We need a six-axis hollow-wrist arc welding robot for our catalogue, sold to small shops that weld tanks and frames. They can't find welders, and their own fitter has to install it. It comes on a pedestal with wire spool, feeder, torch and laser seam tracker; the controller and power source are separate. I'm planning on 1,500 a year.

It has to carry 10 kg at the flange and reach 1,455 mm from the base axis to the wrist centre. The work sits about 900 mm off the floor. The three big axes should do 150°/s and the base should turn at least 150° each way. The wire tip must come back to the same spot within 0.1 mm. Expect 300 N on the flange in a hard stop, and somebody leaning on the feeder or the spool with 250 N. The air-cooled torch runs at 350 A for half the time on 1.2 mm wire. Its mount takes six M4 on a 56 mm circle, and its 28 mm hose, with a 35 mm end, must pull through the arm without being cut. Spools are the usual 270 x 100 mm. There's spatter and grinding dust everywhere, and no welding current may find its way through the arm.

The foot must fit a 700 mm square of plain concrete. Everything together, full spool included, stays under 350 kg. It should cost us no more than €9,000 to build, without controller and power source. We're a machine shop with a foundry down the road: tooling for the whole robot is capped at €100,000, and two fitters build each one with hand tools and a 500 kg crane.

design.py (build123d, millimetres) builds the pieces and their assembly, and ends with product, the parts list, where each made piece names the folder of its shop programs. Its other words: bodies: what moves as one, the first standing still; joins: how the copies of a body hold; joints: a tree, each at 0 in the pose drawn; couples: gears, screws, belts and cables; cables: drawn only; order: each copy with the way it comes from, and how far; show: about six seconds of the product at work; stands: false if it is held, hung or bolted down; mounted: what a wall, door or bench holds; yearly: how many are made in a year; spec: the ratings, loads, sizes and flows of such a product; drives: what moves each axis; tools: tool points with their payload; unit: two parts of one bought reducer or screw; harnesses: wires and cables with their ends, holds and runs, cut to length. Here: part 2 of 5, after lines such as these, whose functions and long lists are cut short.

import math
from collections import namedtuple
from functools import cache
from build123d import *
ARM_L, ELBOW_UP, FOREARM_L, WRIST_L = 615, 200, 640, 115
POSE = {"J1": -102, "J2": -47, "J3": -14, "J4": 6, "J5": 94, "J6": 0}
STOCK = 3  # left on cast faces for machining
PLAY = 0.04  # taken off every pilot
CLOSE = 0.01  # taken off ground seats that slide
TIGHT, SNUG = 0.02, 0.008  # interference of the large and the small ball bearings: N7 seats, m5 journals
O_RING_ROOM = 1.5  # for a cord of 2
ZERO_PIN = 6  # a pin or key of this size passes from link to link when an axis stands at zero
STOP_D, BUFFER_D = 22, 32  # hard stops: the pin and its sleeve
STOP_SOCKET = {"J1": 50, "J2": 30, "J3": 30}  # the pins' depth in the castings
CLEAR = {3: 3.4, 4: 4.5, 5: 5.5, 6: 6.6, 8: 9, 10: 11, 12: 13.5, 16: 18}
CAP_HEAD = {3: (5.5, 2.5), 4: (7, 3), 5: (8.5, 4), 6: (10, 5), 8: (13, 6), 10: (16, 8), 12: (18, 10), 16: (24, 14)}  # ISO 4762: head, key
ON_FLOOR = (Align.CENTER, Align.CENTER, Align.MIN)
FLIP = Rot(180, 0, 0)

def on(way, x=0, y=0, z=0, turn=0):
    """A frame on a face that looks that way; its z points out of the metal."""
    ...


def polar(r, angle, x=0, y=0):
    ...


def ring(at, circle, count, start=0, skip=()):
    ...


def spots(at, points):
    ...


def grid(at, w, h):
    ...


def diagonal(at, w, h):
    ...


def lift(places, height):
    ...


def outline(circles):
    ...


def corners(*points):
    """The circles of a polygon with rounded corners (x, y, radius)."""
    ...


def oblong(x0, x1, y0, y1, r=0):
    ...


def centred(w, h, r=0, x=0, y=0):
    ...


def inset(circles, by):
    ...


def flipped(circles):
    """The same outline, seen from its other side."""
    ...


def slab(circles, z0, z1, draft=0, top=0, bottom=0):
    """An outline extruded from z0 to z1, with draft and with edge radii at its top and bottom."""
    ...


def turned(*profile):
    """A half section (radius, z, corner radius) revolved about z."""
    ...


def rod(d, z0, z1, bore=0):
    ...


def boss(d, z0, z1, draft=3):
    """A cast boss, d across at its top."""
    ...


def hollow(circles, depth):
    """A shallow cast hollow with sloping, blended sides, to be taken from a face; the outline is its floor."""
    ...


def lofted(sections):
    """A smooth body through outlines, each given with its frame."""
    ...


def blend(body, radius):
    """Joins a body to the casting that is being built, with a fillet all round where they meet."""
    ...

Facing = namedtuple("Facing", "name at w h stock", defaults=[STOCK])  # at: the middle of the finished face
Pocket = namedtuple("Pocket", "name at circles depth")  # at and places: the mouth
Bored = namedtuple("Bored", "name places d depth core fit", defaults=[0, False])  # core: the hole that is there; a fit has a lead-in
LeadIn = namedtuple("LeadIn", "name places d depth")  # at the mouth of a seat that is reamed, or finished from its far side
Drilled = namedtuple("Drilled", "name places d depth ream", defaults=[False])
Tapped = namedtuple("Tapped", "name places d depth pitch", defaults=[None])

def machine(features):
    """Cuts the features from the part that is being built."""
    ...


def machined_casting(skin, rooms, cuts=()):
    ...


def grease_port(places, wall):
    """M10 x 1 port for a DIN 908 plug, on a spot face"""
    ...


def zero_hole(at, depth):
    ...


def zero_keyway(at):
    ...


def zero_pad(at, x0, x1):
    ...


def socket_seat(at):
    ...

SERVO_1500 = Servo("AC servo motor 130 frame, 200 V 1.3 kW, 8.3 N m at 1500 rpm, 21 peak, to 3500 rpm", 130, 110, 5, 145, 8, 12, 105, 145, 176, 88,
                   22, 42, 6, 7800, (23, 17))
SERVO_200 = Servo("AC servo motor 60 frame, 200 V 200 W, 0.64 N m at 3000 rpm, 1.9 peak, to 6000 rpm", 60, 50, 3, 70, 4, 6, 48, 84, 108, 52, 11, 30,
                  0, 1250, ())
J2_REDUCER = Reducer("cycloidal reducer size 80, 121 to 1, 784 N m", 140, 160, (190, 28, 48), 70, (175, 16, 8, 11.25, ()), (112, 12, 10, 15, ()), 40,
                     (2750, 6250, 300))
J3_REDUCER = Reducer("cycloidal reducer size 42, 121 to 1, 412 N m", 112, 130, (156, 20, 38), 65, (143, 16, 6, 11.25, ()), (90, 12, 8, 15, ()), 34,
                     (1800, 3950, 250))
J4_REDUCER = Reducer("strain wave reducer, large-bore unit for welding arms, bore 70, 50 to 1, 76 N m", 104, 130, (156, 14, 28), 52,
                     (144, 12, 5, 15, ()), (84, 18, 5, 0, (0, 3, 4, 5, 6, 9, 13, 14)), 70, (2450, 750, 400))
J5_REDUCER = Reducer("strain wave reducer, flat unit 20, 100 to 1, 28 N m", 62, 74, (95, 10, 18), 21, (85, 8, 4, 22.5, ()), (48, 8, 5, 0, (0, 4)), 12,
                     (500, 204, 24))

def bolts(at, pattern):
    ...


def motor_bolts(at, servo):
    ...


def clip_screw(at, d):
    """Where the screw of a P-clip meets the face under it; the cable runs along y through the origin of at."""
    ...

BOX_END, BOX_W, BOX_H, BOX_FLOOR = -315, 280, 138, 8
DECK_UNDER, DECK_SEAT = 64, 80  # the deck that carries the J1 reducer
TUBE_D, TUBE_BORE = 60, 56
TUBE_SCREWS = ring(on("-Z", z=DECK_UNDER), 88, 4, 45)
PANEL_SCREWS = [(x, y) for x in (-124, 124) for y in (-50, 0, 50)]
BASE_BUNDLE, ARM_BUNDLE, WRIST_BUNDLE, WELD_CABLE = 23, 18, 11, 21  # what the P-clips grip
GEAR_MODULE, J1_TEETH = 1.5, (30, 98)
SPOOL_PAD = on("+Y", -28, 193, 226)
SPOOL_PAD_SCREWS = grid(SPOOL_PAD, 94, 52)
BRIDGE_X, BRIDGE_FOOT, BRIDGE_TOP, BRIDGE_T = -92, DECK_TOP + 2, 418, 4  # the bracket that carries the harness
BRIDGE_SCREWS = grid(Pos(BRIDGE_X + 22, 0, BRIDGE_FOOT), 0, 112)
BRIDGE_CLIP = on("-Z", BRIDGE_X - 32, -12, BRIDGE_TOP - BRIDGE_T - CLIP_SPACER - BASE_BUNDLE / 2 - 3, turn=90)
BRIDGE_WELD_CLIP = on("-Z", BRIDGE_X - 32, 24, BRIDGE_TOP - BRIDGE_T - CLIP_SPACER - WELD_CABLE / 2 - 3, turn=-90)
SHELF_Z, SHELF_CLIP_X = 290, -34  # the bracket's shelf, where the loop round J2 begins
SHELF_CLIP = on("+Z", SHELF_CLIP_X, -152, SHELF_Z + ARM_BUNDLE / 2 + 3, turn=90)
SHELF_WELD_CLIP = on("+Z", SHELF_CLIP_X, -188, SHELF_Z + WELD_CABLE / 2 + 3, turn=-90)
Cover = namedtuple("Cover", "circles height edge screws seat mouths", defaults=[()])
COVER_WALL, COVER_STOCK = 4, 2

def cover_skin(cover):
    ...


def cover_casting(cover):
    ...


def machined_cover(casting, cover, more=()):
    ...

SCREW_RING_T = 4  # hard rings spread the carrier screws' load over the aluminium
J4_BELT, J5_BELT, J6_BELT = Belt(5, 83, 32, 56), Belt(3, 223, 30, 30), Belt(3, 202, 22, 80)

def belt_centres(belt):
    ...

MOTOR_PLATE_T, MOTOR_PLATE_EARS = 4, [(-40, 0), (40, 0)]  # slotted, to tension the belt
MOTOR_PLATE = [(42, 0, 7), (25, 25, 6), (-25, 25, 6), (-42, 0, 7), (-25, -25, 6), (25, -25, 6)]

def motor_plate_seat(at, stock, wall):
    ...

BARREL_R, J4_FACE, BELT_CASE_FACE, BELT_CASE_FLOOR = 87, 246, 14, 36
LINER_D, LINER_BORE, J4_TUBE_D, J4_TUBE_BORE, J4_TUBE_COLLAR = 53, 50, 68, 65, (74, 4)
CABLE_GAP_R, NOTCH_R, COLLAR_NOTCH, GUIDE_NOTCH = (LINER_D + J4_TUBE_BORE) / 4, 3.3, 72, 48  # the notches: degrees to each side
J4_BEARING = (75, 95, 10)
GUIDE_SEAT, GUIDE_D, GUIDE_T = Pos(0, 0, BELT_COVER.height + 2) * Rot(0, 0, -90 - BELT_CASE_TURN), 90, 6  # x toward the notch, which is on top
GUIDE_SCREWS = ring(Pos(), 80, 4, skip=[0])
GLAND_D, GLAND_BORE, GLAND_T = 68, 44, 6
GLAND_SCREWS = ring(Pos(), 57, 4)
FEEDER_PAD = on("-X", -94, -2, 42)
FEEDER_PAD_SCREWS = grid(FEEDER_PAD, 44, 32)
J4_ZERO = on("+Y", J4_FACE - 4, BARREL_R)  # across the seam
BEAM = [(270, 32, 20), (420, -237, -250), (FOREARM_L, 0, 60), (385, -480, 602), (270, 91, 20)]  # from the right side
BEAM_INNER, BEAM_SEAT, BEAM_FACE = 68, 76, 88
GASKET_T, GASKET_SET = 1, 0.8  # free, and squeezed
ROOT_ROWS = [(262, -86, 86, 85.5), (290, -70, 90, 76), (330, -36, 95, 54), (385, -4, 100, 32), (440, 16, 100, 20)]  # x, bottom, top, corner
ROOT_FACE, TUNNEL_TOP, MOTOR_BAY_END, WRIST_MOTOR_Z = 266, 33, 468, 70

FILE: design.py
FORK = corners((ROOT_FACE + STOCK, -50, 14), (400, -50, 150), (500, -BEAM_INNER, 100), (720, -BEAM_INNER),
               (720, BEAM_INNER), (500, BEAM_INNER, 100), (400, 50, 150), (ROOT_FACE + STOCK, 50, 14))
BEAM_SCREWS = [(258, 60), (362, 20), (520, 0), (642, -52), (692, 0), (580, 81), (482, 106), (315, 110)]
RIGHT_COVER = Cover(BEAM, 27, 14, BEAM_SCREWS, 9)
LEFT_COVER = RIGHT_COVER._replace(circles=flipped(BEAM), screws=[(x, -y) for x, y in BEAM_SCREWS])
COVER_SLOPE = Pos(350, 0, RIGHT_COVER.height) * Rot(0, -7, 0)  # the covers' tails fall toward the barrel
LEFT_COVER_CUTS = [Bored("marks for a cable holder", spots(Pos(677, 0, LEFT_COVER.height), [(0, 0), (0, 15)]), 5, 1.5)]
J5_MOTOR_X, J6_MOTOR_X = [FOREARM_L - math.sqrt(belt_centres(belt) ** 2 - WRIST_MOTOR_Z ** 2) for belt in (J5_BELT, J6_BELT)]
J5_PLATE, J6_PLATE = on("-Y", J5_MOTOR_X, -BEAM_SEAT, WRIST_MOTOR_Z), on("+Y", J6_MOTOR_X, BEAM_SEAT, WRIST_MOTOR_Z)
J5_SEAT = on("-Y", FOREARM_L, -BEAM_SEAT)
ROOT = on("+X", J4_FACE) * Rot(0, 180, 0)  # on the output face of the J4 unit
TRACKER_SOCKET = Pos(296, 22, 119)
J5_ZERO = polar(68, 22)  # from the wrist's centre
BAY = on("-Z", 384, 0, TUNNEL_TOP - 2)  # the seat of the cover under the wrist motors' plugs
BAY_MOUTH = (on("+X", -74), 46, 11)
BAY_COVER = Cover(centred(156, 92, 16), 15, 6, [(x, y) for x in (-70, 70) for y in (-33, 33)], 9, [BAY_MOUTH])  # clears a torch hose on the J4 axis
BAY_BRIDGE_X = 405
BAY_CLAMP, BAY_CLAMP_SIZE = on("-Z", BAY_BRIDGE_X, 0, BAY.position.Z), (12, 54, 8)  # the end of the stretch that J4 twists
BAY_CLAMP_SCREWS, BAY_CLAMP_SEAT, BAY_CLAMP_SQUEEZE = grid(Pos(), 0, 42), 5, 0.4
WRIST_CABLES = {"J5 motor": (-12, 4.8), "J6 motor": (-5.5, 4.8), "J5 encoder": (0.5, 3.6), "tracker out": (6, 3.6), "J6 encoder": (11.5, 3.6)}  # y in the clamp, diameter
BAY_CLAMP_CUTS = [*(Pocket(f"groove for {name}", on("-Z", y=-y), centred(24, d + 0.2, d / 2), d - BAY_CLAMP_SQUEEZE) for name, (y, d) in WRIST_CABLES.items()),
                  Drilled("screw holes", [at * FLIP for at in BAY_CLAMP_SCREWS], CLEAR[4], BAY_CLAMP_SIZE[2] + 1),
                  Bored("screw seats", lift(BAY_CLAMP_SCREWS, BAY_CLAMP_SIZE[2]), 8, BAY_CLAMP_SIZE[2] - BAY_CLAMP_SEAT)]
LINER_SCREW, LINER_SCREW_SEAT = on("-Z", 258, 0, -BARREL_R), 8.5  # tight on its head; its tip keys both tubes, with the notch on top
BEAM_TIE = Tapped("tie mount screw", [Pos(BEAM[3][0], BEAM_SEAT + 2, BEAM[3][1]) * Rot(0, 14, 0) * Pos(0, 0, BEAM[3][2] + 1)], 4, 7.5)
FOREARM_CUTS = [
    Facing("right cover face", on("-Y", 475, -BEAM_FACE, 30), 470, 200),
    Tapped("right cover screws", spots(on("-Y", y=-BEAM_FACE), RIGHT_COVER.screws), 4, 12),
    Bored("J5 flange seat", [lift(J5_SEAT, 2)], J5_REDUCER.flange[0] + 1, 2, 68),
    Bored("J5 unit seat, rough", [J5_SEAT], J5_REDUCER.body - 0.4, 9, 68),
    Bored("J5 unit seat", [lift(J5_SEAT, -9) * FLIP], J5_REDUCER.body, 10, J5_REDUCER.body - 0.4),  # bored in line with the trunnion's bearing
    LeadIn("J5 unit seat", [J5_SEAT], J5_REDUCER.body, 9),
    Tapped("J5 unit screws", bolts(J5_SEAT, J5_REDUCER.case_bolts), 4, 10),
    *motor_plate_seat(J5_PLATE, 2, 12),
    Facing("left cover face", on("+Y", 475, BEAM_FACE, 30), 470, 200),
    Tapped("left cover screws", spots(on("+Y", y=BEAM_FACE), LEFT_COVER.screws), 4, 12),
    Bored("trunnion bearing seat", [on("+Y", FOREARM_L, 82)], 78, 15, 68, True),  # the outer ring floats: the J5 unit alone locates the wrist
    zero_hole(on("+Y", FOREARM_L + J5_ZERO[0], 82, J5_ZERO[1]), 15),
    zero_keyway(J4_ZERO),
    *motor_plate_seat(J6_PLATE, 2, 12),
    Facing("root rim", lift(ROOT, 3), 184, 184),
    Bored("J4 output seat", [lift(ROOT, 3)], J4_REDUCER.output, 3, 60, True),
    Bored("tube collar seat", [ROOT], J4_TUBE_COLLAR[0] + 0.4, J4_TUBE_COLLAR[1] + O_RING_ROOM, 60),
    Bored("tube seat", [lift(ROOT, -J4_TUBE_COLLAR[1] - O_RING_ROOM)], J4_TUBE_D, 15, 60, True),
    Bored("cable way", [lift(ROOT, J4_FACE - ROOT_FACE)], J4_TUBE_BORE + 0.4, 5, 60),
    Tapped("liner screw", [LINER_SCREW], 6, 55),
    Drilled("liner screw way", [LINER_SCREW], CLEAR[6], 38),
    Bored("liner screw seat", [LINER_SCREW], 11, LINER_SCREW_SEAT),
    Drilled("J4 output screws", bolts(ROOT, J4_REDUCER.output_bolts), CLEAR[5], 24),
    Pocket("screw face", on("-Z", z=-BARREL_R), oblong(ROOT_FACE, ROOT_FACE + 24, -56, 56, 10.5), BARREL_R + TUNNEL_TOP - 1),
    Pocket("bay cover seat", lift(BAY, 2), centred(176, 96, 10.5), 2),
    Tapped("bay cover screws", spots(BAY, BAY_COVER.screws), 4, 9),
    Tapped("clamp screws", [BAY_CLAMP * at for at in BAY_CLAMP_SCREWS], 4, 9),
    *socket_seat(TRACKER_SOCKET),
]


@cache
def forearm_skin():
    with BuildPart() as forearm:
        add(on("-Y") * slab(inset(BEAM, -1), -BEAM_FACE - STOCK, BEAM_FACE + STOCK))
        add(on("+X") * turned((0, J4_FACE - 3 - STOCK), (BARREL_R, J4_FACE - 3 - STOCK), (BARREL_R, 262), (BARREL_R - 5, 268), (0, 268)))
        blend(lofted([(on("+X", x), oblong(-86, 86, bottom, top, r)) for x, bottom, top, r in ROOT_ROWS]), 2.5)
        add(zero_pad(J4_ZERO, -1.5, 17))
        blend(TRACKER_SOCKET * boss(37, -12, 3), 3)
        add(on("-Y", FOREARM_L) * slab([(0, 0, 30), (*J5_ZERO, 7)], -82, -BEAM_INNER + 1))  # J5 zero lug
    return forearm.part


@cache
def forearm_rooms():
    """The fork with the motor bay above it, and the hollows of the two beams."""
    side = on("-Y")
    with BuildPart() as fork:
        add(slab(FORK, -100, 140))
        add(side * slab(corners((200, TUNNEL_TOP), (MOTOR_BAY_END, TUNNEL_TOP, 12), (MOTOR_BAY_END + 6, 150), (200, 150)), -100, 100), mode=Mode.SUBTRACT)
        add(side * slab(corners((276, 38, 6), (461, 38, 6), (463, 110, 8), (370, 113, 300), (276, 99, 8)), -65, 65, top=4, bottom=4))  # motor bay
        add(BAY * slab(centred(160, 150), -5, 2), mode=Mode.SUBTRACT)
        add([slab(oblong(x0, x1, -30, 30, 10), 20, 45) for x0, x1 in ((316, BAY_BRIDGE_X - 7), (BAY_BRIDGE_X + 7, 446))])  # ways to the motors' plugs
        add([on("+X") * rod(60, 220, 280), side * Pos(FOREARM_L, 0) * rod(68, -105, 105)])
    with BuildPart() as right:
        add(side * slab(inset(BEAM, 6), BEAM_SEAT + 2, 100, bottom=3))
        add([at * rod(12, 70, 101) for at in spots(side, BEAM_SCREWS)], mode=Mode.SUBTRACT)
        add(side * Pos(FOREARM_L, 0) * rod(J5_REDUCER.flange[0] + 2, BEAM_SEAT + 2, 100))
    with BuildPart() as left:
        mirror(right.part, about=Plane.XZ)
        add(on("+Y", FOREARM_L) * boss(90, BEAM_SEAT, 82), mode=Mode.SUBTRACT)
    return [fork.part, right.part, left.part]


def make_forearm():
    return machined_casting(forearm_skin(), forearm_rooms(), [*FOREARM_CUTS, BEAM_TIE])


def right_cover_skin():
    return cover_skin(RIGHT_COVER).split(Plane(COVER_SLOPE), Keep.BOTTOM)


@cache
def right_cover_casting():
    with BuildPart() as tail:
        add(cover_skin(RIGHT_COVER._replace(circles=inset(BEAM, 1), height=RIGHT_COVER.height - 1, edge=RIGHT_COVER.edge - 1)))
        split(bisect_by=Plane(lift(COVER_SLOPE, -COVER_WALL)))
    with BuildPart() as cover:
        add(cover_casting(RIGHT_COVER))
        add(tail.part)
        split(bisect_by=Plane(COVER_SLOPE), keep=Keep.BOTTOM)
    return cover.part


def make_right_forearm_cover():
    return machined_cover(right_cover_casting(), RIGHT_COVER)


def make_left_forearm_cover():
    with BuildPart() as casting:
        mirror(right_cover_casting(), about=Plane.XZ)
    return machined_cover(casting.part, LEFT_COVER, LEFT_COVER_CUTS)


def make_bay_cover():
    return machined_cover(cover_casting(BAY_COVER), BAY_COVER)


def make_bay_clamp():
    with BuildPart() as bar:
        Box(*BAY_CLAMP_SIZE, align=ON_FLOOR)
        machine(BAY_CLAMP_CUTS)
    return bar.part


def cover_gasket(cover):
    with BuildPart() as gasket:
        with BuildSketch():
            add(outline(cover.circles))
            add(outline(inset(cover.circles, 5)), mode=Mode.SUBTRACT)
            with Locations(*cover.screws):
                Circle(6)
                Circle(CLEAR[4] / 2, mode=Mode.SUBTRACT)
        extrude(amount=GASKET_T)
    return gasket.part


def make_cover_gasket():
    return cover_gasket(RIGHT_COVER)


def make_bay_gasket():
    return cover_gasket(BAY_COVER)


# ================================================================ wrist
WRIST_HALF, WRIST_FACE, WRIST_BACK, GEAR_FLOOR, ROLLER_SEAT = 66, 100, 45, 56, 76
WRIST_SIDE = [(0, 0, 44), (60, -52, 24), (104, -78, 8), (104, 51, 8)]
WRIST_FRONT = [(-24, -52, 32), (24, -52, 32), (34, -20, 32), (34, 26, 32), (-34, 26, 32), (-34, -20, 32)]
WRIST_PLATE_SCREWS = [(side * x, y) for side in (-1, 1) for x, y in ((46, 36), (54, -22), (26, -66))]
J6_TEETH, J6_SHIFT, BEVEL_TEETH = (14, 80), 0.3, (15, 30)  # module 1
PINION_Y = sum(J6_TEETH) / 2
J6_LINE, PINION_LINE, J5_LINE = on("+X"), on("+X", y=PINION_Y), on("+Y")
J5_OUTPUT = on("-Y", y=-WRIST_HALF)
EAR_T, TRUNNION_SEAT = 13, 63.5
TRUNNION_SCREWS = bolts(Pos(), J5_REDUCER.output_bolts)  # their holes go through the ear, and let a straight driver reach the J5 output screws
ECCENTRIC_D, ECCENTRICITY, ECCENTRIC_FLOOR = 30, 0.2, 22  # the pinion's sleeve: 30 degrees either way move it 0.1 into or out of mesh
ECCENTRIC_LINE = PINION_LINE * Pos(0, ECCENTRICITY)
ECCENTRIC_SCREWS, ECCENTRIC_SCREW_WAY = [Pos(x, PINION_Y, 54) for x in (35, 45)], 26
WRIST_INLET, WRIST_PLUG = on("-X", -41, PINION_Y), on("-Y", 66, -WRIST_HALF + 5)  # grease passes the bevels, the pinion's open bearings and the spur gears
HOSE_GUIDE_SEAT, HOSE_GUIDE_SCREWS, HOSE_GUIDE_FLAT = on("-X", WRIST_BACK), ring(Pos(), 76, 4, skip=[0]), 25
J6_ZERO = Pos(0, -66)  # a gauge on the flange's pilot and dowel is pinned here
WRIST_CUTS = [
    Facing("front", on("+X", WRIST_FACE, 0, -13), 150, 156),
    Bored("roller bearing seat", [lift(J6_LINE, WRIST_FACE)], 100, WRIST_FACE - ROLLER_SEAT, 86, True),
    Bored("gear room", [lift(J6_LINE, ROLLER_SEAT)], 92, ROLLER_SEAT - GEAR_FLOOR, 46),
    Bored("seal seat", [lift(J6_LINE, GEAR_FLOOR)], 60, 7, 46, True),
    Bored("cable mouth", [lift(J6_LINE, GEAR_FLOOR - 7)], 52, 7, 46),
    Bored("pinion room", [lift(ECCENTRIC_LINE, WRIST_FACE)], ECCENTRIC_D + 1.4, WRIST_FACE - GEAR_FLOOR),
    Bored("eccentric sleeve seat", [lift(ECCENTRIC_LINE, GEAR_FLOOR)], ECCENTRIC_D, GEAR_FLOOR - ECCENTRIC_FLOOR, 0, True),
    Bored("pinion shaft way", [lift(PINION_LINE, ECCENTRIC_FLOOR)], 22, 9),
    zero_hole(lift(J6_LINE, WRIST_FACE) * J6_ZERO, 12),
    Tapped("plate screws", spots(lift(J6_LINE, WRIST_FACE), WRIST_PLATE_SCREWS), 4, 12),
    Facing("left ear", on("+Y", 28, WRIST_HALF, -13), 160, 156),
    Bored("trunnion seat", [lift(J5_LINE, WRIST_HALF)], 60, WRIST_HALF - TRUNNION_SEAT, 0, True),
    Bored("bevel room", [lift(J5_LINE, TRUNNION_SEAT)], 37, TRUNNION_SEAT - 30.5),
    Tapped("trunnion screws", [lift(J5_LINE, TRUNNION_SEAT) * at for at in TRUNNION_SCREWS], 6, 13),
    Drilled("driver ways", [lift(J5_LINE, TRUNNION_SEAT) * at for at in TRUNNION_SCREWS], 5, 38),
    zero_hole(on("+Y", J5_ZERO[0], WRIST_HALF, J5_ZERO[1]), 10),
    Facing("right ear", on("-Y", 28, -WRIST_HALF, -13), 160, 156),
    Bored("J5 output pilot", [J5_OUTPUT], 30, EAR_T + 1, 0, True),
    Drilled("J5 output screws", bolts(J5_OUTPUT, J5_REDUCER.output_bolts), CLEAR[5], EAR_T + 1),
    Bored("plug seat", [lift(WRIST_PLUG, 5)], 17, 5),
    Tapped("grease port", [WRIST_PLUG], 10, 17, 1),
    *grease_port([WRIST_INLET], 26),
    Pocket("hose guide seat", lift(HOSE_GUIDE_SEAT, 8), oblong(-44, HOSE_GUIDE_FLAT + 0.5, -66, 46, 10.5), 8),
    Tapped("hose guide screws", [HOSE_GUIDE_SEAT * at for at in HOSE_GUIDE_SCREWS], 4, 7.2),
    Tapped("sleeve screws", ECCENTRIC_SCREWS, 6, 42),
    Drilled("sleeve screw ways", ECCENTRIC_SCREWS, CLEAR[6], ECCENTRIC_SCREW_WAY),
]


@cache
def wrist_skin():
    with BuildPart() as wrist:
        add(on("-Y") * slab(WRIST_SIDE, -WRIST_HALF - STOCK, WRIST_HALF + STOCK, top=6, bottom=6))
        with BuildPart(mode=Mode.INTERSECT):
            loft([lift(J6_LINE, -50) * outline(inset(WRIST_FRONT, -10)), lift(J6_LINE, WRIST_FACE + STOCK) * outline(WRIST_FRONT)], ruled=True)
        for side in (-1, 1):  # a waist behind the front flange, and a sunk panel beside the chin
            add(Pos(70, side * 81, 73) * Rot(90 - side * 45, 0, 0) * rod(80, -60, 60), mode=Mode.SUBTRACT)
            add(Pos(74, side * 62.5, -42) * Rot(-side * 107, 0, 0) * hollow(centred(28, 16, 5), 4), mode=Mode.SUBTRACT)
    return wrist.part


def wrist_rooms():
    """Between the ears, and the bore of J6."""
    return [slab(oblong(-66, WRIST_BACK - 2, EAR_T - WRIST_HALF, 26.5, 10), -90, 76),
            J6_LINE * turned((0, 30), (23, 30), (23, GEAR_FLOOR + STOCK), (43, GEAR_FLOOR + STOCK, 3), (43, 122), (0, 122))]


def make_wrist_housing():
    return machined_casting(wrist_skin(), wrist_rooms(), WRIST_CUTS)


# ================================================================ gears and turned pieces
Gear = namedtuple("Gear", "module teeth z0 z1 shift backlash", defaults=[0, 0.06])


def tip_radius(gear):
    return gear.module * (gear.teeth / 2 + 1 + gear.shift)


def cut_teeth(gear):
    """Cuts involute gaps, 20 degrees, from the blank that is being built; a tooth stands on +x."""
    pressure = math.radians(20)
    pitch, tip = gear.module * gear.teeth / 2, tip_radius(gear)
    base, root = pitch * math.cos(pressure), tip - 2.25 * gear.module
    involute = lambda a: math.tan(a) - a
    half = (gear.module * (math.pi / 2 - 2 * gear.shift * math.tan(pressure)) + gear.backlash) / (2 * pitch) - involute(pressure)
    start = max(base, root)
    flank = [polar(r, math.degrees(half + involute(math.acos(base / r)))) for r in (start, (start + tip) / 2, tip + 0.1)]
    foot = polar(root, math.degrees(math.atan2(flank[0][1], flank[0][0])))
    with BuildSketch(Plane.XY.offset(gear.z0)) as gap:
        with BuildLine():
            for side in (1, -1):
                ThreePointArc(*[(x, side * y) for x, y in flank])
                if base > root:
                    Line((foot[0], side * foot[1]), (flank[0][0], side * flank[0][1]))
            Line(foot, (foot[0], -foot[1]))
            Polyline(flank[2], (tip + gear.module, 0), (flank[2][0], -flank[2][1]))
        make_face()
    cutter = extrude(gap.sketch, amount=gear.z1 - gear.z0, dir=(0, 0, 1), mode=Mode.PRIVATE)
    add([Rot(0, 0, (k + 0.5) * 360 / gear.teeth) * cutter for k in range(gear.teeth)], mode=Mode.SUBTRACT)


def steps(*lengths, bore=0, edge=0.5):
    """The half section of a stepped shaft from (diameter, from, to), its ends chamfered; a bearing's journal begins with a short taper."""
    side = [[d / 2, z] for d, *ends in lengths for z in ends]
    for before, after in zip(side[1::2], side[2::2]):
        if abs(after[0] - before[0]) < 0.1:
            min(before, after)[1] += math.copysign(1, before[0] - after[0])
    (r0, z0), (r1, z1), r = side[0], side[-1], bore / 2
    hole = [(r + edge, z1), (r, z1 - edge), (r, z0 + edge), (r + edge, z0)] if bore else [(0, z1), (0, z0)]
    return [(r0 - edge, z0), (r0, z0 + edge), *side[1:-1], (r1, z1 - edge), (r1 - edge, z1), *hole]


def lathe_piece(section, cuts=(), gear=None):
    with BuildPart() as piece:
        revolve(Plane.XZ * outline(corners(*section)), axis=Axis.Z)
        machine(cuts)
        if gear:
            cut_teeth(gear)
    return piece.part


# The cables touch only the acetal liner, whose bell mouth lies in the tube's flange, under the washers of its screws.
TUBE_FLANGE, TUBE_L, J1_LINER_BORE, J1_LINER_COLLAR = 8, 130, 50, (79, -3)
CABLE_TUBE = [(TUBE_BORE / 2, J1_LINER_COLLAR[1], 2.5), (J1_LINER_COLLAR[0] / 2 + 0.3, J1_LINER_COLLAR[1]), (J1_LINER_COLLAR[0] / 2 + 0.3, -TUBE_FLANGE),
              (51, -TUBE_FLANGE), (51, 0), ((TUBE_D - PLAY) / 2, 0), ((TUBE_D - PLAY) / 2, TUBE_L - 6), (28.6, TUBE_L),
              (TUBE_BORE / 2, TUBE_L, 0.5)]  # the taper leads into the lip seal
J1_LINER = [(J1_LINER_BORE / 2, -TUBE_FLANGE, 8), (J1_LINER_COLLAR[0] / 2, -TUBE_FLANGE), (J1_LINER_COLLAR[0] / 2, J1_LINER_COLLAR[1], 0.8),
            (TUBE_BORE / 2 - 0.15, J1_LINER_COLLAR[1], 2), (TUBE_BORE / 2 - 0.15, TUBE_L + 10, 0.6), (J1_LINER_BORE / 2, TUBE_L + 10, 2)]
CABLE_TUBE_CUTS = [Drilled("screw holes", [Pos(0, 0, -DECK_UNDER - TUBE_FLANGE) * at for at in TUBE_SCREWS], CLEAR[5], TUBE_FLANGE + 1)]

J1_PINION_GEAR, CENTRE_GEAR_TEETH = Gear(GEAR_MODULE, J1_TEETH[0], 0, 15), Gear(GEAR_MODULE, J1_TEETH[1], 0, 12)
J1_PINION_L, KEYWAY_TO = 30, 13.8  # keyway to DIN 6885
J1_PINION = steps((2 * tip_radius(J1_PINION_GEAR), 0, 15), (38, 15, J1_PINION_L), bore=SERVO_1500.shaft)
J1_PINION_SCREW = on("+X", 19, 0, 23)
J1_PINION_CUTS = [Tapped("set screw", [J1_PINION_SCREW], 6, 10)]
CENTRE_GEAR_BORE, CENTRE_GEAR_SCREWS, J1_INPUT_END = 72, ring(Pos(), 86, 6), 79
CENTRE_GEAR = steps((2 * tip_radius(CENTRE_GEAR_TEETH), 0, 12), bore=CENTRE_GEAR_BORE)
CENTRE_GEAR_WEB = 10.5  # under the screws' heads
CENTRE_GEAR[4:6] = [(50, 12), (50, CENTRE_GEAR_WEB, 1), (CENTRE_GEAR_BORE / 2 + 0.5, CENTRE_GEAR_WEB), (CENTRE_GEAR_BORE / 2, CENTRE_GEAR_WEB - 0.5)]
CENTRE_GEAR_CUTS = [Drilled("screw holes", lift(CENTRE_GEAR_SCREWS, CENTRE_GEAR_WEB), CLEAR[5], 12)]

J4_INPUT_END, J4_SHAFT_FLANGE, J4_SHAFT_PILOT, J4_SHAFT_SCREWS = 200, (98, 6), 75, ring(Pos(), 88, 6)
J4_SHAFT = steps((J4_BEARING[0] - PLAY, 5, BELT_CASE_FLOOR), (J4_BEARING[0] + TIGHT, BELT_CASE_FLOOR, 46), (79, 46, J4_INPUT_END - J4_SHAFT_FLANGE[1]),
                 (J4_SHAFT_FLANGE[0], J4_INPUT_END - J4_SHAFT_FLANGE[1], J4_INPUT_END), (J4_SHAFT_PILOT - PLAY, J4_INPUT_END, J4_INPUT_END + 2),
                 bore=J4_REDUCER.bore)
J4_SHAFT_CUTS = [Drilled("screw holes", lift(J4_SHAFT_SCREWS, J4_INPUT_END), CLEAR[4], 7)]
J4_TUBE_END = -2  # clear of the liner guide when the acetal has grown with heat
J4_TUBE = steps((J4_TUBE_D - 0.2, J4_TUBE_END, J4_FACE), (J4_TUBE_COLLAR[0], J4_FACE, J4_FACE + J4_TUBE_COLLAR[1]),
                (J4_TUBE_D - 0.2, J4_FACE + J4_TUBE_COLLAR[1], ROOT_FACE), bore=J4_TUBE_BORE, edge=0.4)
J4_TUBE_CUTS = [Drilled("way for the screw", [on("-Y", 0, -J4_TUBE_D / 2, LINER_SCREW.position.X)], CLEAR[6], 3)]
LINER_END, LINER_COLLAR = 272, 14
J4_LINER = steps((LINER_D, -12, ROOT_FACE - LINER_COLLAR), (J4_TUBE_BORE - 0.3, ROOT_FACE - LINER_COLLAR, ROOT_FACE), (LINER_D, ROOT_FACE, LINER_END),
                 bore=LINER_BORE)


def notch_ends(r, half):
    return [(*polar(r, side * half), NOTCH_R) for side in (-1, 1)]


COLLAR_ENDS, COLLAR_MOUTH, GUIDE_ENDS = notch_ends(30, COLLAR_NOTCH), notch_ends(38, COLLAR_NOTCH), notch_ends(30, GUIDE_NOTCH)
J4_LINER_CUTS = [Pocket("notch for the cables", Pos(0, 0, ROOT_FACE) * Rot(0, 0, 90),
                        [COLLAR_MOUTH[0], (0, 0, 41), COLLAR_MOUTH[1], COLLAR_ENDS[1], (0, 0, -LINER_D / 2 - 0.1), COLLAR_ENDS[0]], LINER_COLLAR + 0.5),
                 Bored("seat of the screw", [on("-Y", 0, -J4_TUBE_BORE / 2, LINER_SCREW.position.X)], 6.2, 4.5)]
LINER_GUIDE = steps((GUIDE_D, 0, GUIDE_T), bore=LINER_D + 0.5, edge=0.8)
LINER_GUIDE_CUTS = [Pocket("notch for the cables", Pos(0, 0, GUIDE_T),
                           [*notch_ends(22, GUIDE_NOTCH)[::-1], GUIDE_ENDS[0], (0, 0, 33.2), GUIDE_ENDS[1]], GUIDE_T + 0.5),
                    Drilled("screw holes", lift(GUIDE_SCREWS, GUIDE_T), CLEAR[4], GUIDE_T + 1)]

# Each J6 shaft runs in two 6000 bearings. An end screw draws the keyed wheel or pulley against their inner rings and a spacer, chosen 0.02 short for preload.
BEARING_D, BEARING_W, JOURNAL, SHIM_T = 26, 8, 10, 0.5
INPUT_BEARING_Y, PINION_BEARING_X = (70, 87), (ECCENTRIC_FLOOR, 49.5)
TRUNNION_HEAD, TRUNNION_END, ECCENTRIC_END = 83, INPUT_BEARING_Y[1] + BEARING_W, PINION_BEARING_X[1] + BEARING_W
INPUT_SEAL_D, INPUT_SEAL_END, SEAT_R = 22, 83.5, (BEARING_D - SNUG) / 2
KEY, KEY_DEPTH, KEY_L = 3, 1.8, 7  # DIN 6885
BEVEL_PIN_Y, BEVEL_HUB_END, BEVEL_NOSE, BEVEL_KEY_X = 66, 68, 6, 16
PULLEY_Y, PULLEY_HUB, PULLEY_KEY_Y, PULLEY_WEB_Y = 88, 7.5, 99.5, 104.5
# The ring gear is not quenched: it is hobbed in tempered steel on its ground pilot, which is tight in the roller bearing, so that with the hard
# pinion the mesh runs out 0.03. The eccentric sleeve sets 0.02 of backlash at the high spot, which leaves 0.04 at the low one; shims set the
# bought bevels. That is at most 4.2 arcminutes at the flange, 0.06 either way at the wire.
J6_BACKLASH, BEVEL_BACKLASH = 0.04, 0.02


def keyed_end(key_z, end):
    """A key seat on +x, and the thread of the end screw."""
    return [Pocket("key seat", on("+X", JOURNAL / 2, 0, key_z), centred(KEY, KEY_L + 0.2, 1.49), KEY_DEPTH), Tapped("end screw", [end], 4, 9)]


TRUNNION = [*steps((60 - PLAY, TRUNNION_SEAT, 70), (60 + TIGHT, 70, 80), (65, 80, TRUNNION_HEAD), (34, TRUNNION_HEAD, TRUNNION_END))[:-2],
            (SEAT_R + 0.5, TRUNNION_END), (SEAT_R, TRUNNION_END - 0.5), (SEAT_R, INPUT_BEARING_Y[1]), (9.5, INPUT_BEARING_Y[1]), (9.5, INPUT_SEAL_END),
            (INPUT_SEAL_D / 2, INPUT_SEAL_END), (INPUT_SEAL_D / 2, INPUT_BEARING_Y[0] + BEARING_W + 0.5), (INPUT_SEAL_D / 2 + 0.3, INPUT_BEARING_Y[0] + BEARING_W),
            (SEAT_R, INPUT_BEARING_Y[0] + BEARING_W), (SEAT_R, TRUNNION_SEAT + 0.5), (SEAT_R + 0.5, TRUNNION_SEAT)]
TRUNNION_CUTS = [Drilled("screw holes", lift(TRUNNION_SCREWS, TRUNNION_HEAD), CLEAR[6], 21)]
J6_INPUT_SHAFT = steps((6 - CLOSE, 59, BEVEL_HUB_END), (13, BEVEL_HUB_END, INPUT_BEARING_Y[0] - SHIM_T), (JOURNAL + SNUG, INPUT_BEARING_Y[0] - SHIM_T, TRUNNION_END),
                       (JOURNAL - CLOSE, TRUNNION_END, PULLEY_WEB_Y - 0.5), edge=0.4)
J6_INPUT_SHAFT_CUTS = [*keyed_end(PULLEY_KEY_Y, Pos(0, 0, PULLEY_WEB_Y - 0.5)), Drilled("cross pin", [on("+X", 3, 0, BEVEL_PIN_Y)], 2, 6.5)]

J6_PINION_GEAR, RING_GEAR_TEETH = Gear(1, J6_TEETH[0], 61, 75, J6_SHIFT, J6_BACKLASH / 2), Gear(1, J6_TEETH[1], 62, 74, -J6_SHIFT, J6_BACKLASH / 2)
J6_JOURNALS = (JOURNAL - CLOSE, BEVEL_NOSE + 1, ECCENTRIC_FLOOR), (JOURNAL + SNUG, ECCENTRIC_FLOOR, ECCENTRIC_END)
J6_PINION = steps(*J6_JOURNALS, (12, ECCENTRIC_END, 61), (2 * tip_radius(J6_PINION_GEAR), 61, 75), edge=0.4)
J6_PINION_CUTS = keyed_end(BEVEL_KEY_X, on("-Z", z=BEVEL_NOSE + 1))
ECCENTRIC_BORE = [(SEAT_R + 0.4, ECCENTRIC_END), (SEAT_R, ECCENTRIC_END - 0.4), (SEAT_R, PINION_BEARING_X[1]), (11, PINION_BEARING_X[1]), (11, ECCENTRIC_FLOOR + BEARING_W),
                  (SEAT_R, ECCENTRIC_FLOOR + BEARING_W), (SEAT_R, ECCENTRIC_FLOOR + 0.4), (SEAT_R + 0.4, ECCENTRIC_FLOOR)]
ECCENTRIC_CUTS = [Pocket("notch for the setting key", Pos(14, 0, ECCENTRIC_END), centred(10, 4, 1.9), 2)]
# The J5 input shaft runs in a pilot bearing inside the unit, and in a 6900 in this cap, beside the pulley.
J5_PILOT_Z, J5_CAP_FLANGE, J5_CAP_BEARING, J5_CAP_SEAT = 3.5, 21.8, (22, 28), (22 - SNUG) / 2
J5_CAP = [*steps((94, J5_REDUCER.flange[2], J5_CAP_FLANGE), (77, J5_CAP_FLANGE, 25), (32, 25, 29))[:-2], (9.5, 29), (9.5, J5_CAP_BEARING[1]),
          (J5_CAP_SEAT, J5_CAP_BEARING[1]), (J5_CAP_SEAT, 21.7), (J5_CAP_SEAT + 0.5, 21.2), (J5_REDUCER.body / 2, 21.2), (J5_REDUCER.body / 2, 18.5),
          (J5_REDUCER.body / 2 + 0.5, J5_REDUCER.flange[2])]
J5_CAP_CUTS = [Drilled("screw holes", bolts(Pos(0, 0, J5_CAP_FLANGE), J5_REDUCER.case_bolts), CLEAR[4], 6)]
RING_GEAR_SCREWS, FLANGE_BACK, WRIST_BORE = ring(Pos(), 59, 6), 81, 46
RING_GEAR_END = FLANGE_BACK - 0.15  # short of the flange, so that the screws clamp the bearing's inner ring
RING_GEAR = steps((50, 47, 62), (2 * tip_radius(RING_GEAR_TEETH), 62, 74), (75, 74, ROLLER_SEAT), (70 + SNUG, ROLLER_SEAT, RING_GEAR_END),
                  bore=WRIST_BORE)
RING_GEAR[-2:] = [(WRIST_BORE / 2, 47, 0.6)]  # rounded, behind the hose guide
RING_GEAR[:2] = [(23.8, 47), (25, 50.5)]  # the taper leads into the lip seal
HOSE_GUIDE_D, HOSE_GUIDE_T = 86, 10  # an acetal bell mouth, narrower than the gear's bore, carries the torch hose when J5 bends it
HOSE_GUIDE = [(WRIST_BORE / 2 - 0.5, 0), (HOSE_GUIDE_D / 2, 0), (HOSE_GUIDE_D / 2, HOSE_GUIDE_T, 1), (WRIST_BORE / 2 - 0.5, HOSE_GUIDE_T, HOSE_GUIDE_T - 0.5)]
HOSE_GUIDE_CUTS = [Drilled("screw holes", lift(HOSE_GUIDE_SCREWS, HOSE_GUIDE_T), CLEAR[4], HOSE_GUIDE_T + 1),
                   Facing("flat beside the ear", on("+X", HOSE_GUIDE_FLAT, 0, HOSE_GUIDE_T / 2), HOSE_GUIDE_D, 14, HOSE_GUIDE_D / 2 - HOSE_GUIDE_FLAT)]
RING_GEAR_TURN = 180 / J6_TEETH[1]  # a gap faces the pinion
RING_GEAR_CUTS = [Drilled("screw holes", [Rot(0, 0, -RING_GEAR_TURN) * at for at in lift(RING_GEAR_SCREWS, RING_GEAR_END)], CLEAR[4], 20)]
TOOL_PILOT, TOOL_SCREWS, TOOL_DOWEL = 66, ring(Pos(), 56, 6, 30), Pos(28, 0)  # six M4 on PCD 56, as through-arm torch mounts have
TOOL_FLANGE = steps((70, FLANGE_BACK, 89), (75, 89, 107), (TOOL_PILOT - PLAY, 107, WRIST_L), bore=WRIST_BORE)
TOOL_FLANGE[4:5] = [(37.5, 102), (35.2, 107)]  # lead-in for the lip seal, to DIN 3760
TOOL_FLANGE_CUTS = [Tapped("tool screws", lift(TOOL_SCREWS, WRIST_L), 4, 12), Drilled("dowel", [lift(TOOL_DOWEL, WRIST_L)], 4, 7, True),
                    Tapped("gear screws", [at * FLIP for at in lift(RING_GEAR_SCREWS, FLANGE_BACK)], 4, 13)]
# Free lengths of the stop pins, of tempered 42CrMo4. They bear the drives' peak torque elastically.
# In a crash at full speed the J1 and J2 pins bend at 1300 N m, which takes up 400 J in 18 degrees, and are renewed.
STOP_PINS = {"J1": 60, "J2": 46, "J3": 17}
STOP_PIN = {axis: steps((STOP_D + 0.04, -STOP_SOCKET[axis], free), edge=1) for axis, free in STOP_PINS.items()}
GLAND_PLATE = [(GLAND_BORE / 2, 0, 2), (GLAND_D / 2 - 0.5, 0), (GLAND_D / 2, 0.5), (GLAND_D / 2, GLAND_T, 2), (GLAND_BORE / 2, GLAND_T, 2)]
GLAND_PLATE_CUTS = [Drilled("screw holes", lift(GLAND_SCREWS, GLAND_T), CLEAR[4], GLAND_T + 1)]


def make_j1_cable_tube():
    return lathe_piece(CABLE_TUBE, CABLE_TUBE_CUTS)


def make_j1_liner():
    return lathe_piece(J1_LINER)


def make_j1_pinion():
    with BuildPart() as pinion:
        add(lathe_piece(J1_PINION, J1_PINION_CUTS, J1_PINION_GEAR))
        Box(KEYWAY_TO, SERVO_1500.key, J1_PINION_L, align=(Align.MIN, Align.CENTER, Align.MIN), mode=Mode.SUBTRACT)
    return pinion.part


def make_j1_centre_gear():
    return lathe_piece(CENTRE_GEAR, CENTRE_GEAR_CUTS, CENTRE_GEAR_TEETH)


def make_j4_drive_shaft():
    return lathe_piece(J4_SHAFT, J4_SHAFT_CUTS)


def make_j4_cable_tube():
    return lathe_piece(J4_TUBE, J4_TUBE_CUTS)


def make_j4_liner():
    return lathe_piece(J4_LINER, J4_LINER_CUTS)


def make_liner_guide():
    return lathe_piece(LINER_GUIDE, LINER_GUIDE_CUTS)


def make_hose_guide():
    return lathe_piece(HOSE_GUIDE, HOSE_GUIDE_CUTS)


def make_wrist_trunnion():
    return lathe_piece(TRUNNION, TRUNNION_CUTS)


def make_j6_input_shaft():
    return lathe_piece(J6_INPUT_SHAFT, J6_INPUT_SHAFT_CUTS)


def make_j6_pinion():
    return lathe_piece(J6_PINION, J6_PINION_CUTS, J6_PINION_GEAR)


def make_j6_ring_gear():
    return lathe_piece(RING_GEAR, RING_GEAR_CUTS, RING_GEAR_TEETH)


def make_tool_flange():
    return lathe_piece(TOOL_FLANGE, TOOL_FLANGE_CUTS)


def make_j1_stop_pin():
    return lathe_piece(STOP_PIN["J1"])


def make_j2_stop_pin():
    return lathe_piece(STOP_PIN["J2"])


def make_j3_stop_pin():
    return lathe_piece(STOP_PIN["J3"])


def make_eccentric_sleeve():
    with BuildPart() as sleeve:
        add(Pos(0, ECCENTRICITY) * turned(*steps((ECCENTRIC_D - CLOSE, ECCENTRIC_FLOOR, ECCENTRIC_END), edge=0.3)))
        add(turned((0, ECCENTRIC_END), *ECCENTRIC_BORE, (0, ECCENTRIC_FLOOR)), mode=Mode.SUBTRACT)
        machine(ECCENTRIC_CUTS)
    return sleeve.part


def make_j5_input_cap():
    return lathe_piece(J5_CAP, J5_CAP_CUTS)


def make_gland_plate():
    return lathe_piece(GLAND_PLATE, GLAND_PLATE_CUTS)


# ================================================================ wrist plate and torch mount
# The plate seats on the housing, on flange sealant; a shim ring, chosen 0.03 over the measured gap, nips the roller bearing
WRIST_PLATE_T, WRIST_SPIGOT = 6, (99.8, 11 - SHIM_T)
WRIST_PLATE_CUTS = [Bored("seal seat", [on("-Z", z=-WRIST_SPIGOT[1])], 90, WRIST_SPIGOT[1] + 2, 0, True), Bored("flange way", [on("-Z", z=2)], 77, 5),
                    Drilled("screw holes", [at * FLIP for at in spots(Pos(), WRIST_PLATE_SCREWS)], CLEAR[4], WRIST_PLATE_T + 1),
                    Drilled("way for the zero pin", [J6_ZERO * FLIP], ZERO_PIN + 1, WRIST_PLATE_T + 1)]

ADAPTOR_L, BAR_FOOT, BAR_W, BAR_T, BAR_L = 25, 37, 35, 12, 132
BAR_JOINT, BAR_DOWEL_D, BAR_DOWEL_DEPTH = (20, 12), 6, 10  # at each end of the bar: two screws on one diagonal, a dowel and a diamond pin on the other
TORCH_ADAPTOR = [(TOOL_PILOT / 2 + 0.5, -3), (38.5, -3), (39.5, -2), (39.5, 11), (41, 11), (41, ADAPTOR_L - 1), (40, ADAPTOR_L), (22, ADAPTOR_L), (21, ADAPTOR_L - 1), (21, 0),
                 (TOOL_PILOT / 2, 0), (TOOL_PILOT / 2, -2.5)]
Clamp = namedtuple("Clamp", "bore radius foot width height screw apart stagger", defaults=[0])
# A slit phenolic sleeve in each clamp insulates the torch from the robot and from the tracker
TORCH_D, NECK_D, INSULATION, CREEPAGE = 36, 18, 2, 2
TORCH_CLAMP, NECK_CLAMP = Clamp(TORCH_D + 2 * INSULATION, 28, BAR_FOOT, BAR_W, 32, 6, *BAR_JOINT), Clamp(NECK_D + 2 * INSULATION, 17, 25, 28, 22, 4, 16)
TORCH_CLAMP_Z, CLAMP_SLIT = BAR_L - TORCH_CLAMP.height, 2
BAR_ENDS = [on("-Y", 0, -BAR_FOOT, z) for z in (13, BAR_L - TORCH_CLAMP.height / 2)]
BAR_SCREWS, BAR_DOWELS = [[at for end in BAR_ENDS for at in diagonal(end, BAR_JOINT[0], side * BAR_JOINT[1])] for side in (1, -1)]
TORCH_ADAPTOR_CUTS = [Drilled("screw holes", [at * FLIP for at in TOOL_SCREWS], CLEAR[4], ADAPTOR_L + 1), Drilled("dowel", [TOOL_DOWEL * FLIP], 4.1, 6),
                      Facing("flat", on("-Y", 0, -BAR_FOOT, 11), 40, 32, 4), Tapped("bar screws", BAR_SCREWS[:2], 6, 10),
                      Drilled("bar dowels", BAR_DOWELS[:2], BAR_DOWEL_D, BAR_DOWEL_DEPTH, True)]
TORCH_BAR_CUTS = [Drilled("screw holes", lift(BAR_SCREWS, BAR_T), CLEAR[6], BAR_T + 1), Bored("screw seats", lift(BAR_SCREWS, BAR_T), 11, 4),
                  Drilled("dowels", lift(BAR_DOWELS, BAR_T), BAR_DOWEL_D, BAR_T + 1, True)]


def clamp_ear(c):
    return c.bore / 2 + 2.5 * c.screw


def clamp_outline(c):
    ear = clamp_ear(c)
    return [(2 - c.width / 2, 2 - c.foot, 2), (c.width / 2 - 2, 2 - c.foot, 2), (0, 0, c.radius), (1.5 * c.screw + 2, ear - 3, 3),
            (-1.5 * c.screw - 2, ear - 3, 3), (0, 0, c.radius)]


def clamp_screw(c):
    return on("+X", c.screw + 2, c.bore / 2 + 1.25 * c.screw, c.height / 2)


def clamp_feet(c, side=1):
    return diagonal(on("-Y", 0, -c.foot, c.height / 2), c.apart, side * c.stagger)


def clamp_cuts(c):
    at = clamp_screw(c)
    dowels = [Drilled("dowels", clamp_feet(c, -1), BAR_DOWEL_D, BAR_DOWEL_DEPTH, True)] if c.stagger else []
    return [Bored("bore", [Pos(0, 0, c.height)], c.bore, c.height + 1, 0, True), Tapped("foot screws", clamp_feet(c), c.screw, 10),
            Bored("screw seat", [lift(at, 14)], CAP_HEAD[c.screw][0] + 1, 14), Tapped("clamp screw", [at], c.screw, 4 * c.screw + 6),
            Drilled("screw way", [at], CLEAR[c.screw], c.screw + 2), *dowels]


def clamp(c):
    with BuildPart() as block:
        extrude(outline(clamp_outline(c)), amount=c.height)
        machine(clamp_cuts(c))
        Box(CLAMP_SLIT, clamp_ear(c), c.height, align=(Align.CENTER, Align.MIN, Align.MIN), mode=Mode.SUBTRACT)
    return block.part


def make_wrist_plate():
    with BuildPart() as plate:
        extrude(outline(WRIST_FRONT), amount=WRIST_PLATE_T)
        add(rod(WRIST_SPIGOT[0], -WRIST_SPIGOT[1], 0))  # presses the roller bearing's outer ring
        machine(WRIST_PLATE_CUTS)
    return plate.part


def sleeve_section(c):
    return steps((c.bore, -CREEPAGE, c.height), (c.bore + 4, c.height, c.height + CREEPAGE), bore=c.bore - 2 * INSULATION, edge=0.3)


def clamp_sleeve(c):
    with BuildPart() as sleeve:
        add(lathe_piece(sleeve_section(c)))
        Box(CLAMP_SLIT, c.bore, 3 * c.height, align=(Align.CENTER, Align.MIN, Align.CENTER), mode=Mode.SUBTRACT)
    return sleeve.part


def make_torch_sleeve():
    return clamp_sleeve(TORCH_CLAMP)


def make_neck_sleeve():
    return clamp_sleeve(NECK_CLAMP)


def make_torch_adaptor():
    return lathe_piece(TORCH_ADAPTOR, TORCH_ADAPTOR_CUTS)


def make_torch_bar():
    with BuildPart() as bar:
        with Locations((0, -BAR_FOOT - BAR_T / 2)):
            Box(BAR_W, BAR_T, BAR_L, align=ON_FLOOR)
        machine(TORCH_BAR_CUTS)
    return bar.part


def make_torch_clamp():
    return clamp(TORCH_CLAMP)


def make_neck_clamp():
    return clamp(NECK_CLAMP)


# ================================================================ sheet metal
# Holes are (x, y, diameter) or outlines. A flange is bent square from the edge a to b; its x runs along that edge, its y away from the bend.
BEND_RADIUS = {4: 8, 6: 14}  # inside, for S355, by thickness
Sheet = namedtuple("Sheet", "t circles holes flanges cuts", defaults=[(), ()])
Flange = namedtuple("Flange", "a b length up holes", defaults=[()])


def holes_at(frame, places, d):
    return [(*tuple((frame.inverse() * at).position)[:2], d) for at in places]


def flange_edge(flange):
    (x0, y0), (x1, y1) = flange.a, flange.b
    return Pos((x0 + x1) / 2, (y0 + y1) / 2) * Rot(0, 0, math.degrees(math.atan2(y0 - y1, x0 - x1)))


def bend_centre(flange, t):
    return t + BEND_RADIUS[t] if flange.up > 0 else -BEND_RADIUS[t]


def flange_frame(flange, t):
    """The flange's underside, as bent."""
    pivot = bend_centre(flange, t)
    return flange_edge(flange) * Pos(0, 0, pivot) * Rot(90 * flange.up, 0, 0) * Pos(0, 0, -pivot)


def flange_outline(flange):
    half = math.dist(flange.a, flange.b) / 2
    return corners((-half, 0), (half, 0), (half, flange.length, 6), (-half, flange.length, 6))


def pierced(circles, holes):
    with BuildSketch() as blank:
        if len(circles) > 1:
            add(outline(circles))
        else:
            Circle(circles[0][2])
        for hole in holes:
            if isinstance(hole, list):
                add(outline(hole), mode=Mode.SUBTRACT)
            else:
                with Locations(hole[:2]):
                    Circle(hole[2] / 2, mode=Mode.SUBTRACT)
    return blank.sketch


def folded(sheet):
    t = sheet.t
    with BuildPart() as piece:
        extrude(pierced(sheet.circles, sheet.holes), amount=t)
        for flange in sheet.flanges:
            edge, frame = flange_edge(flange), flange_frame(flange, t)
            section = edge * on("+Y", z=t / 2) * outline(centred(math.dist(flange.a, flange.b), t))
            revolve(section, axis=Axis((0, 0, bend_centre(flange, t)), (flange.up, 0, 0)).located(edge), revolution_arc=90)
            extrude(frame * pierced(flange_outline(flange), flange.holes), amount=t)
        machine(sheet.cuts)
    return piece.part


MOTOR_PLATE_SHEET = Sheet(MOTOR_PLATE_T, MOTOR_PLATE,
                          [(0, 0, SERVO_200.pilot + 0.3), *([(x - 1.2, y, 2.75), (x + 1.2, y, 2.75)] for x, y in MOTOR_PLATE_EARS)],
                          cuts=[Tapped("motor screws", motor_bolts(Pos(0, 0, MOTOR_PLATE_T), SERVO_200), 4, 6)])

PANEL_T = 4  # the connector plate and what it carries
Socket = namedtuple("Socket", "at screws_apart window")  # heavy-duty housings, sizes 16B and 6B
POWER_SOCKET, SIGNAL_SOCKET = Socket(Pos(10, -33), 103, 86), Socket(Pos(-10, 28), 70, 52)
GAS_UNION, EARTH_STUD, BATTERY_BOX, BOARD = Pos(88, -42), Pos(88, -14), Pos(-82, 26), Pos(72, 28)
EARTH_CONTACTS = grid(on("-Z", z=-18), 74, 0)  # the terminals of the power socket's own earth contacts, which make first and break last
EARTH_BAR, EARTH_BAR_H, EARTH_PITCH, EARTH_BAR_SCREWS = on("-Z", 0, -2.5), 20, 7, grid(Pos(), 70, 0)
EARTH_WAYS = [Pos(EARTH_PITCH * (k - 3.5), 0, EARTH_BAR_H) for k in range(8)]
BOARD_SIZE, BOARD_SCREWS, BOARD_SPACER = (66, 46, 1.6), grid(Pos(), 57, 37), 12
SOCKET_SCREWS = [at for s in (POWER_SOCKET, SIGNAL_SOCKET) for at in grid(lift(s.at, PANEL_T), s.screws_apart, 32)]
CONNECTOR_PLATE = Sheet(PANEL_T, centred(266, 128, 6),
                        [*((x, y, CLEAR[5]) for x, y in PANEL_SCREWS),
                         *(centred(s.window, 35, 3, s.at.position.X, s.at.position.Y) for s in (POWER_SOCKET, SIGNAL_SOCKET)),
                         *(hole for at, d in ((GAS_UNION, 12.4), (BATTERY_BOX, 32.4)) for hole in holes_at(Pos(), [at], d)),
                         *holes_at(BOARD.inverse(), BOARD_SCREWS, CLEAR[3])],
                        cuts=[Tapped("socket screws", SOCKET_SCREWS, 4, 6), Tapped("earth stud", [lift(EARTH_STUD, PANEL_T)], 5, 6),
                              Tapped("earth bar screws", [lift(EARTH_BAR * at * FLIP, PANEL_T) for at in EARTH_BAR_SCREWS], 4, 6)])
NAME_PLATE, NAME_PLATE_AT = Sheet(0.8, centred(40, 86, 3), []), Pos(-290, -74, BOX_H)

BRIDGE, BRIDGE_BEND = on("+X", BRIDGE_X - BRIDGE_T), BRIDGE_T + BEND_RADIUS[BRIDGE_T]
HANGING_SCREWS = [clip_screw(BRIDGE_CLIP, BASE_BUNDLE), clip_screw(BRIDGE_WELD_CLIP, WELD_CABLE)]
SHELF_SCREWS = [clip_screw(SHELF_CLIP, ARM_BUNDLE), clip_screw(SHELF_WELD_CLIP, WELD_CABLE)]


def bridge_flange(y0, y1, z, length, up, screws, d):
    flange = Flange((y0, z), (y1, z), length, up)
    return flange._replace(holes=holes_at(BRIDGE * flange_frame(flange, BRIDGE_T), screws, CLEAR[d]))


BRIDGE_FLANGES = [bridge_flange(-68, 68, BRIDGE_FOOT + BRIDGE_BEND, 26, 1, BRIDGE_SCREWS, 8),
                  bridge_flange(66, -54, BRIDGE_TOP - BRIDGE_BEND, 34, -1, HANGING_SCREWS, 6),
                  bridge_flange(-122, -218, SHELF_Z - BRIDGE_BEND, 64, 1, SHELF_SCREWS, 6)]
HARNESS_BRACKET = Sheet(BRIDGE_T, corners(*BRIDGE_FLANGES[0][:2], (100, 262, 20), (66, 320, 20), *BRIDGE_FLANGES[1][:2], (-74, 270, 10),
                                          (-122, 270, 4), *BRIDGE_FLANGES[2][:2], (BRIDGE_FLANGES[2].b[0], 232, 10)),
                        [oblong(-38, 40, BRIDGE_TOP - 84, BRIDGE_TOP - 22, 12)], BRIDGE_FLANGES)

SPOOL_BRACKET_T = 6
SPOOL = on("+Y", -235, SPOOL_PAD.position.Y + SPOOL_BRACKET_T, 362)
GUARD, GUARD_SCREWS = SPOOL * FLIP * Rot(0, 0, 156), ring(Pos(), 64, 3)  # x toward the notch for the wire
SPOOL_ARM = on("-Y", y=SPOOL.position.Y)
CONDUIT_TAB = Flange((-355, 565), (-440, 535), 70, -1, [(-24, 44, 16.5)])
CONDUIT_END = SPOOL_ARM * flange_frame(CONDUIT_TAB, SPOOL_BRACKET_T) * Pos(*CONDUIT_TAB.holes[0][:2], SPOOL_BRACKET_T)
SPOOL_BRACKET = Sheet(SPOOL_BRACKET_T, corners((41, 177, 4), (41, 275, 4), (-104, 275, 40), *CONDUIT_TAB[:2], (-146, 177, 70)),
                      [*holes_at(SPOOL_ARM, SPOOL_PAD_SCREWS, CLEAR[8]), *holes_at(SPOOL_ARM, [SPOOL], 16.5)], [CONDUIT_TAB],
                      [Tapped("guard screws", [SPOOL_ARM.inverse() * GUARD * at * FLIP for at in GUARD_SCREWS], 5, 8)])

FEEDER_BRACKET_T, FEEDER_INSULATOR_T, FEEDER_Z = 6, 4, 100
FEEDER_SHELF = Pos(0, 0, FEEDER_Z - FEEDER_INSULATOR_T - FEEDER_BRACKET_T)
FEEDER_SCREWS = grid(on("-Z", -220, 25, FEEDER_Z), 120, 70)
FEEDER_BEND_X = FEEDER_PAD.position.X - FEEDER_BRACKET_T - BEND_RADIUS[FEEDER_BRACKET_T]
FEEDER_FOOT = Flange((FEEDER_BEND_X, -39), (FEEDER_BEND_X, 35), 64, -1)
FEEDER_FOOT = FEEDER_FOOT._replace(holes=holes_at(FEEDER_SHELF * flange_frame(FEEDER_FOOT, FEEDER_BRACKET_T), FEEDER_PAD_SCREWS, CLEAR[8]))
FEEDER_SKIRT = Flange((-150, 82), (-302, 82), 28, -1)
FEEDER_BRACKET = Sheet(FEEDER_BRACKET_T, corners(*FEEDER_FOOT[:2], (-126, 35, 6), *FEEDER_SKIRT[:2], (FEEDER_SKIRT.b[0], -39, 8)),
                       holes_at(Pos(), FEEDER_SCREWS, 10.5), [FEEDER_FOOT, FEEDER_SKIRT])
# A plate and four collared bushes insulate the feeder from the arm
FEEDER_INSULATOR = Sheet(FEEDER_INSULATOR_T, oblong(-310, -96, -42, 100, 8), holes_at(Pos(), FEEDER_SCREWS, 10.5))
BUSH_COLLAR = 3
FEEDER_BUSH = steps((10, -FEEDER_BRACKET_T - 3, 0), (18, 0, BUSH_COLLAR), bore=CLEAR[6], edge=0.3)
SCREW_RINGS = {axis: Sheet(SCREW_RING_T, [(0, 0, r.output_bolts[0] / 2 + 10)],
                           [(0, 0, r.output_bolts[0] - 22), *holes_at(Pos(), bolts(Pos(), r.output_bolts), CLEAR[r.output_bolts[2]])])
               for axis, r in (("J2", J2_REDUCER), ("J3", J3_REDUCER))}

# The torch's neck runs straight from the flange, then bends toward the nozzle.
NECK_STRAIGHT, NECK_BEND, NOZZLE_TIP = 320, 31, 190
TOOL = on("+X")
NOZZLE = Pos(0, 0, NECK_STRAIGHT) * Rot(NECK_BEND, 0, 0)
NECK_CLAMP_AT = NOZZLE * Pos(0, 0, 42) * Rot(0, 0, 90)
TRACKER_PLATE_T = 5
TRACKER_MOUNT = NOZZLE * on("+X", NECK_CLAMP.foot)
TRACKER_SCREWS = grid(Pos(6, -22), 24, 70)
TRACKER_PLATE = Sheet(TRACKER_PLATE_T, corners((-14, -108, 4), (26, -108, 4), (26, 24, 10), (14, 40, 10), (14, 64, 4), (-14, 64, 4)),
                      [*holes_at(Pos(), TRACKER_SCREWS, CLEAR[4]), *([(x, -99, 2.5), (x, -91, 2.5)] for x in (-5, 17)),
                       *holes_at(TRACKER_MOUNT, [NECK_CLAMP_AT * at for at in clamp_feet(NECK_CLAMP)], CLEAR[4])])


def make_motor_plate():
    return folded(MOTOR_PLATE_SHEET)


def make_connector_plate():
    return folded(CONNECTOR_PLATE)


def make_name_plate():
    return folded(NAME_PLATE)


def make_harness_bracket():
    return folded(HARNESS_BRACKET)


def make_spool_bracket():
    return folded(SPOOL_BRACKET)


def make_feeder_bracket():
    return folded(FEEDER_BRACKET)


def make_feeder_insulator():
    return folded(FEEDER_INSULATOR)


def make_feeder_bush():
    return lathe_piece(FEEDER_BUSH)


def make_j2_screw_ring():
    return folded(SCREW_RINGS["J2"])


def make_j3_screw_ring():
    return folded(SCREW_RINGS["J3"])


def make_tracker_plate():
    return folded(TRACKER_PLATE)


# ================================================================ spool guard and board
GUARD_R, GUARD_DEPTH, GUARD_WALL, GUARD_FLOOR, GUARD_DRAFT = 152, 96, 2, 2.15, 3
GUARD_CUTS = [Bored("spindle hole", [Pos()], 46, GUARD_WALL + 1), Drilled("screw holes", GUARD_SCREWS, CLEAR[5], GUARD_WALL + 1),
              Pocket("notch for the wire", on("+X", GUARD_R + 6, 0, -68), centred(80, 84, 10), 15)]  # wide enough for a full and an empty spool


def guard_form(depth, wall=0, floor=0):
    """The guard's cup, mouth down, less a wall and a floor."""
    flare = (depth - wall) * math.tan(math.radians(GUARD_DRAFT))
    return turned((0, -depth), (GUARD_R - wall + flare, -depth), (GUARD_R - wall, -floor, 10 - wall), (0, -floor))


def make_spool_guard():
    with BuildPart() as guard:
        add(guard_form(GUARD_DEPTH))
        add(guard_form(GUARD_DEPTH + 1, GUARD_WALL, GUARD_FLOOR), mode=Mode.SUBTRACT)
        machine(GUARD_CUTS)
    return guard.part


# Each screen's drain wire has a pin; the board joins them to the earthed connector plate through its four spacers, and passes them on.
ENCODER_NETS = {axis: ["+5V", "GND", f"{axis}_SD+", f"{axis}_SD-", "VBAT", "GND", "SCREEN"] for axis in POSE}
ENCODER_PLUGS = [[net for axis in axes for net in ENCODER_NETS[axis][:6]] + 3 * ["SCREEN"] for axes in (("J1", "J2", "J3"), ("J4", "J5", "J6"))]
CONTROLLER_PINS = ["+5V_IN", "GND", *(net for nets in ENCODER_NETS.values() for net in nets if "SD" in net), "SCREEN"]


def make_encoder_board():
    with BuildPart() as board:
        Box(*BOARD_SIZE, align=ON_FLOOR)
        with Locations(*BOARD_SCREWS):
            Hole(1.6)
    return board.part
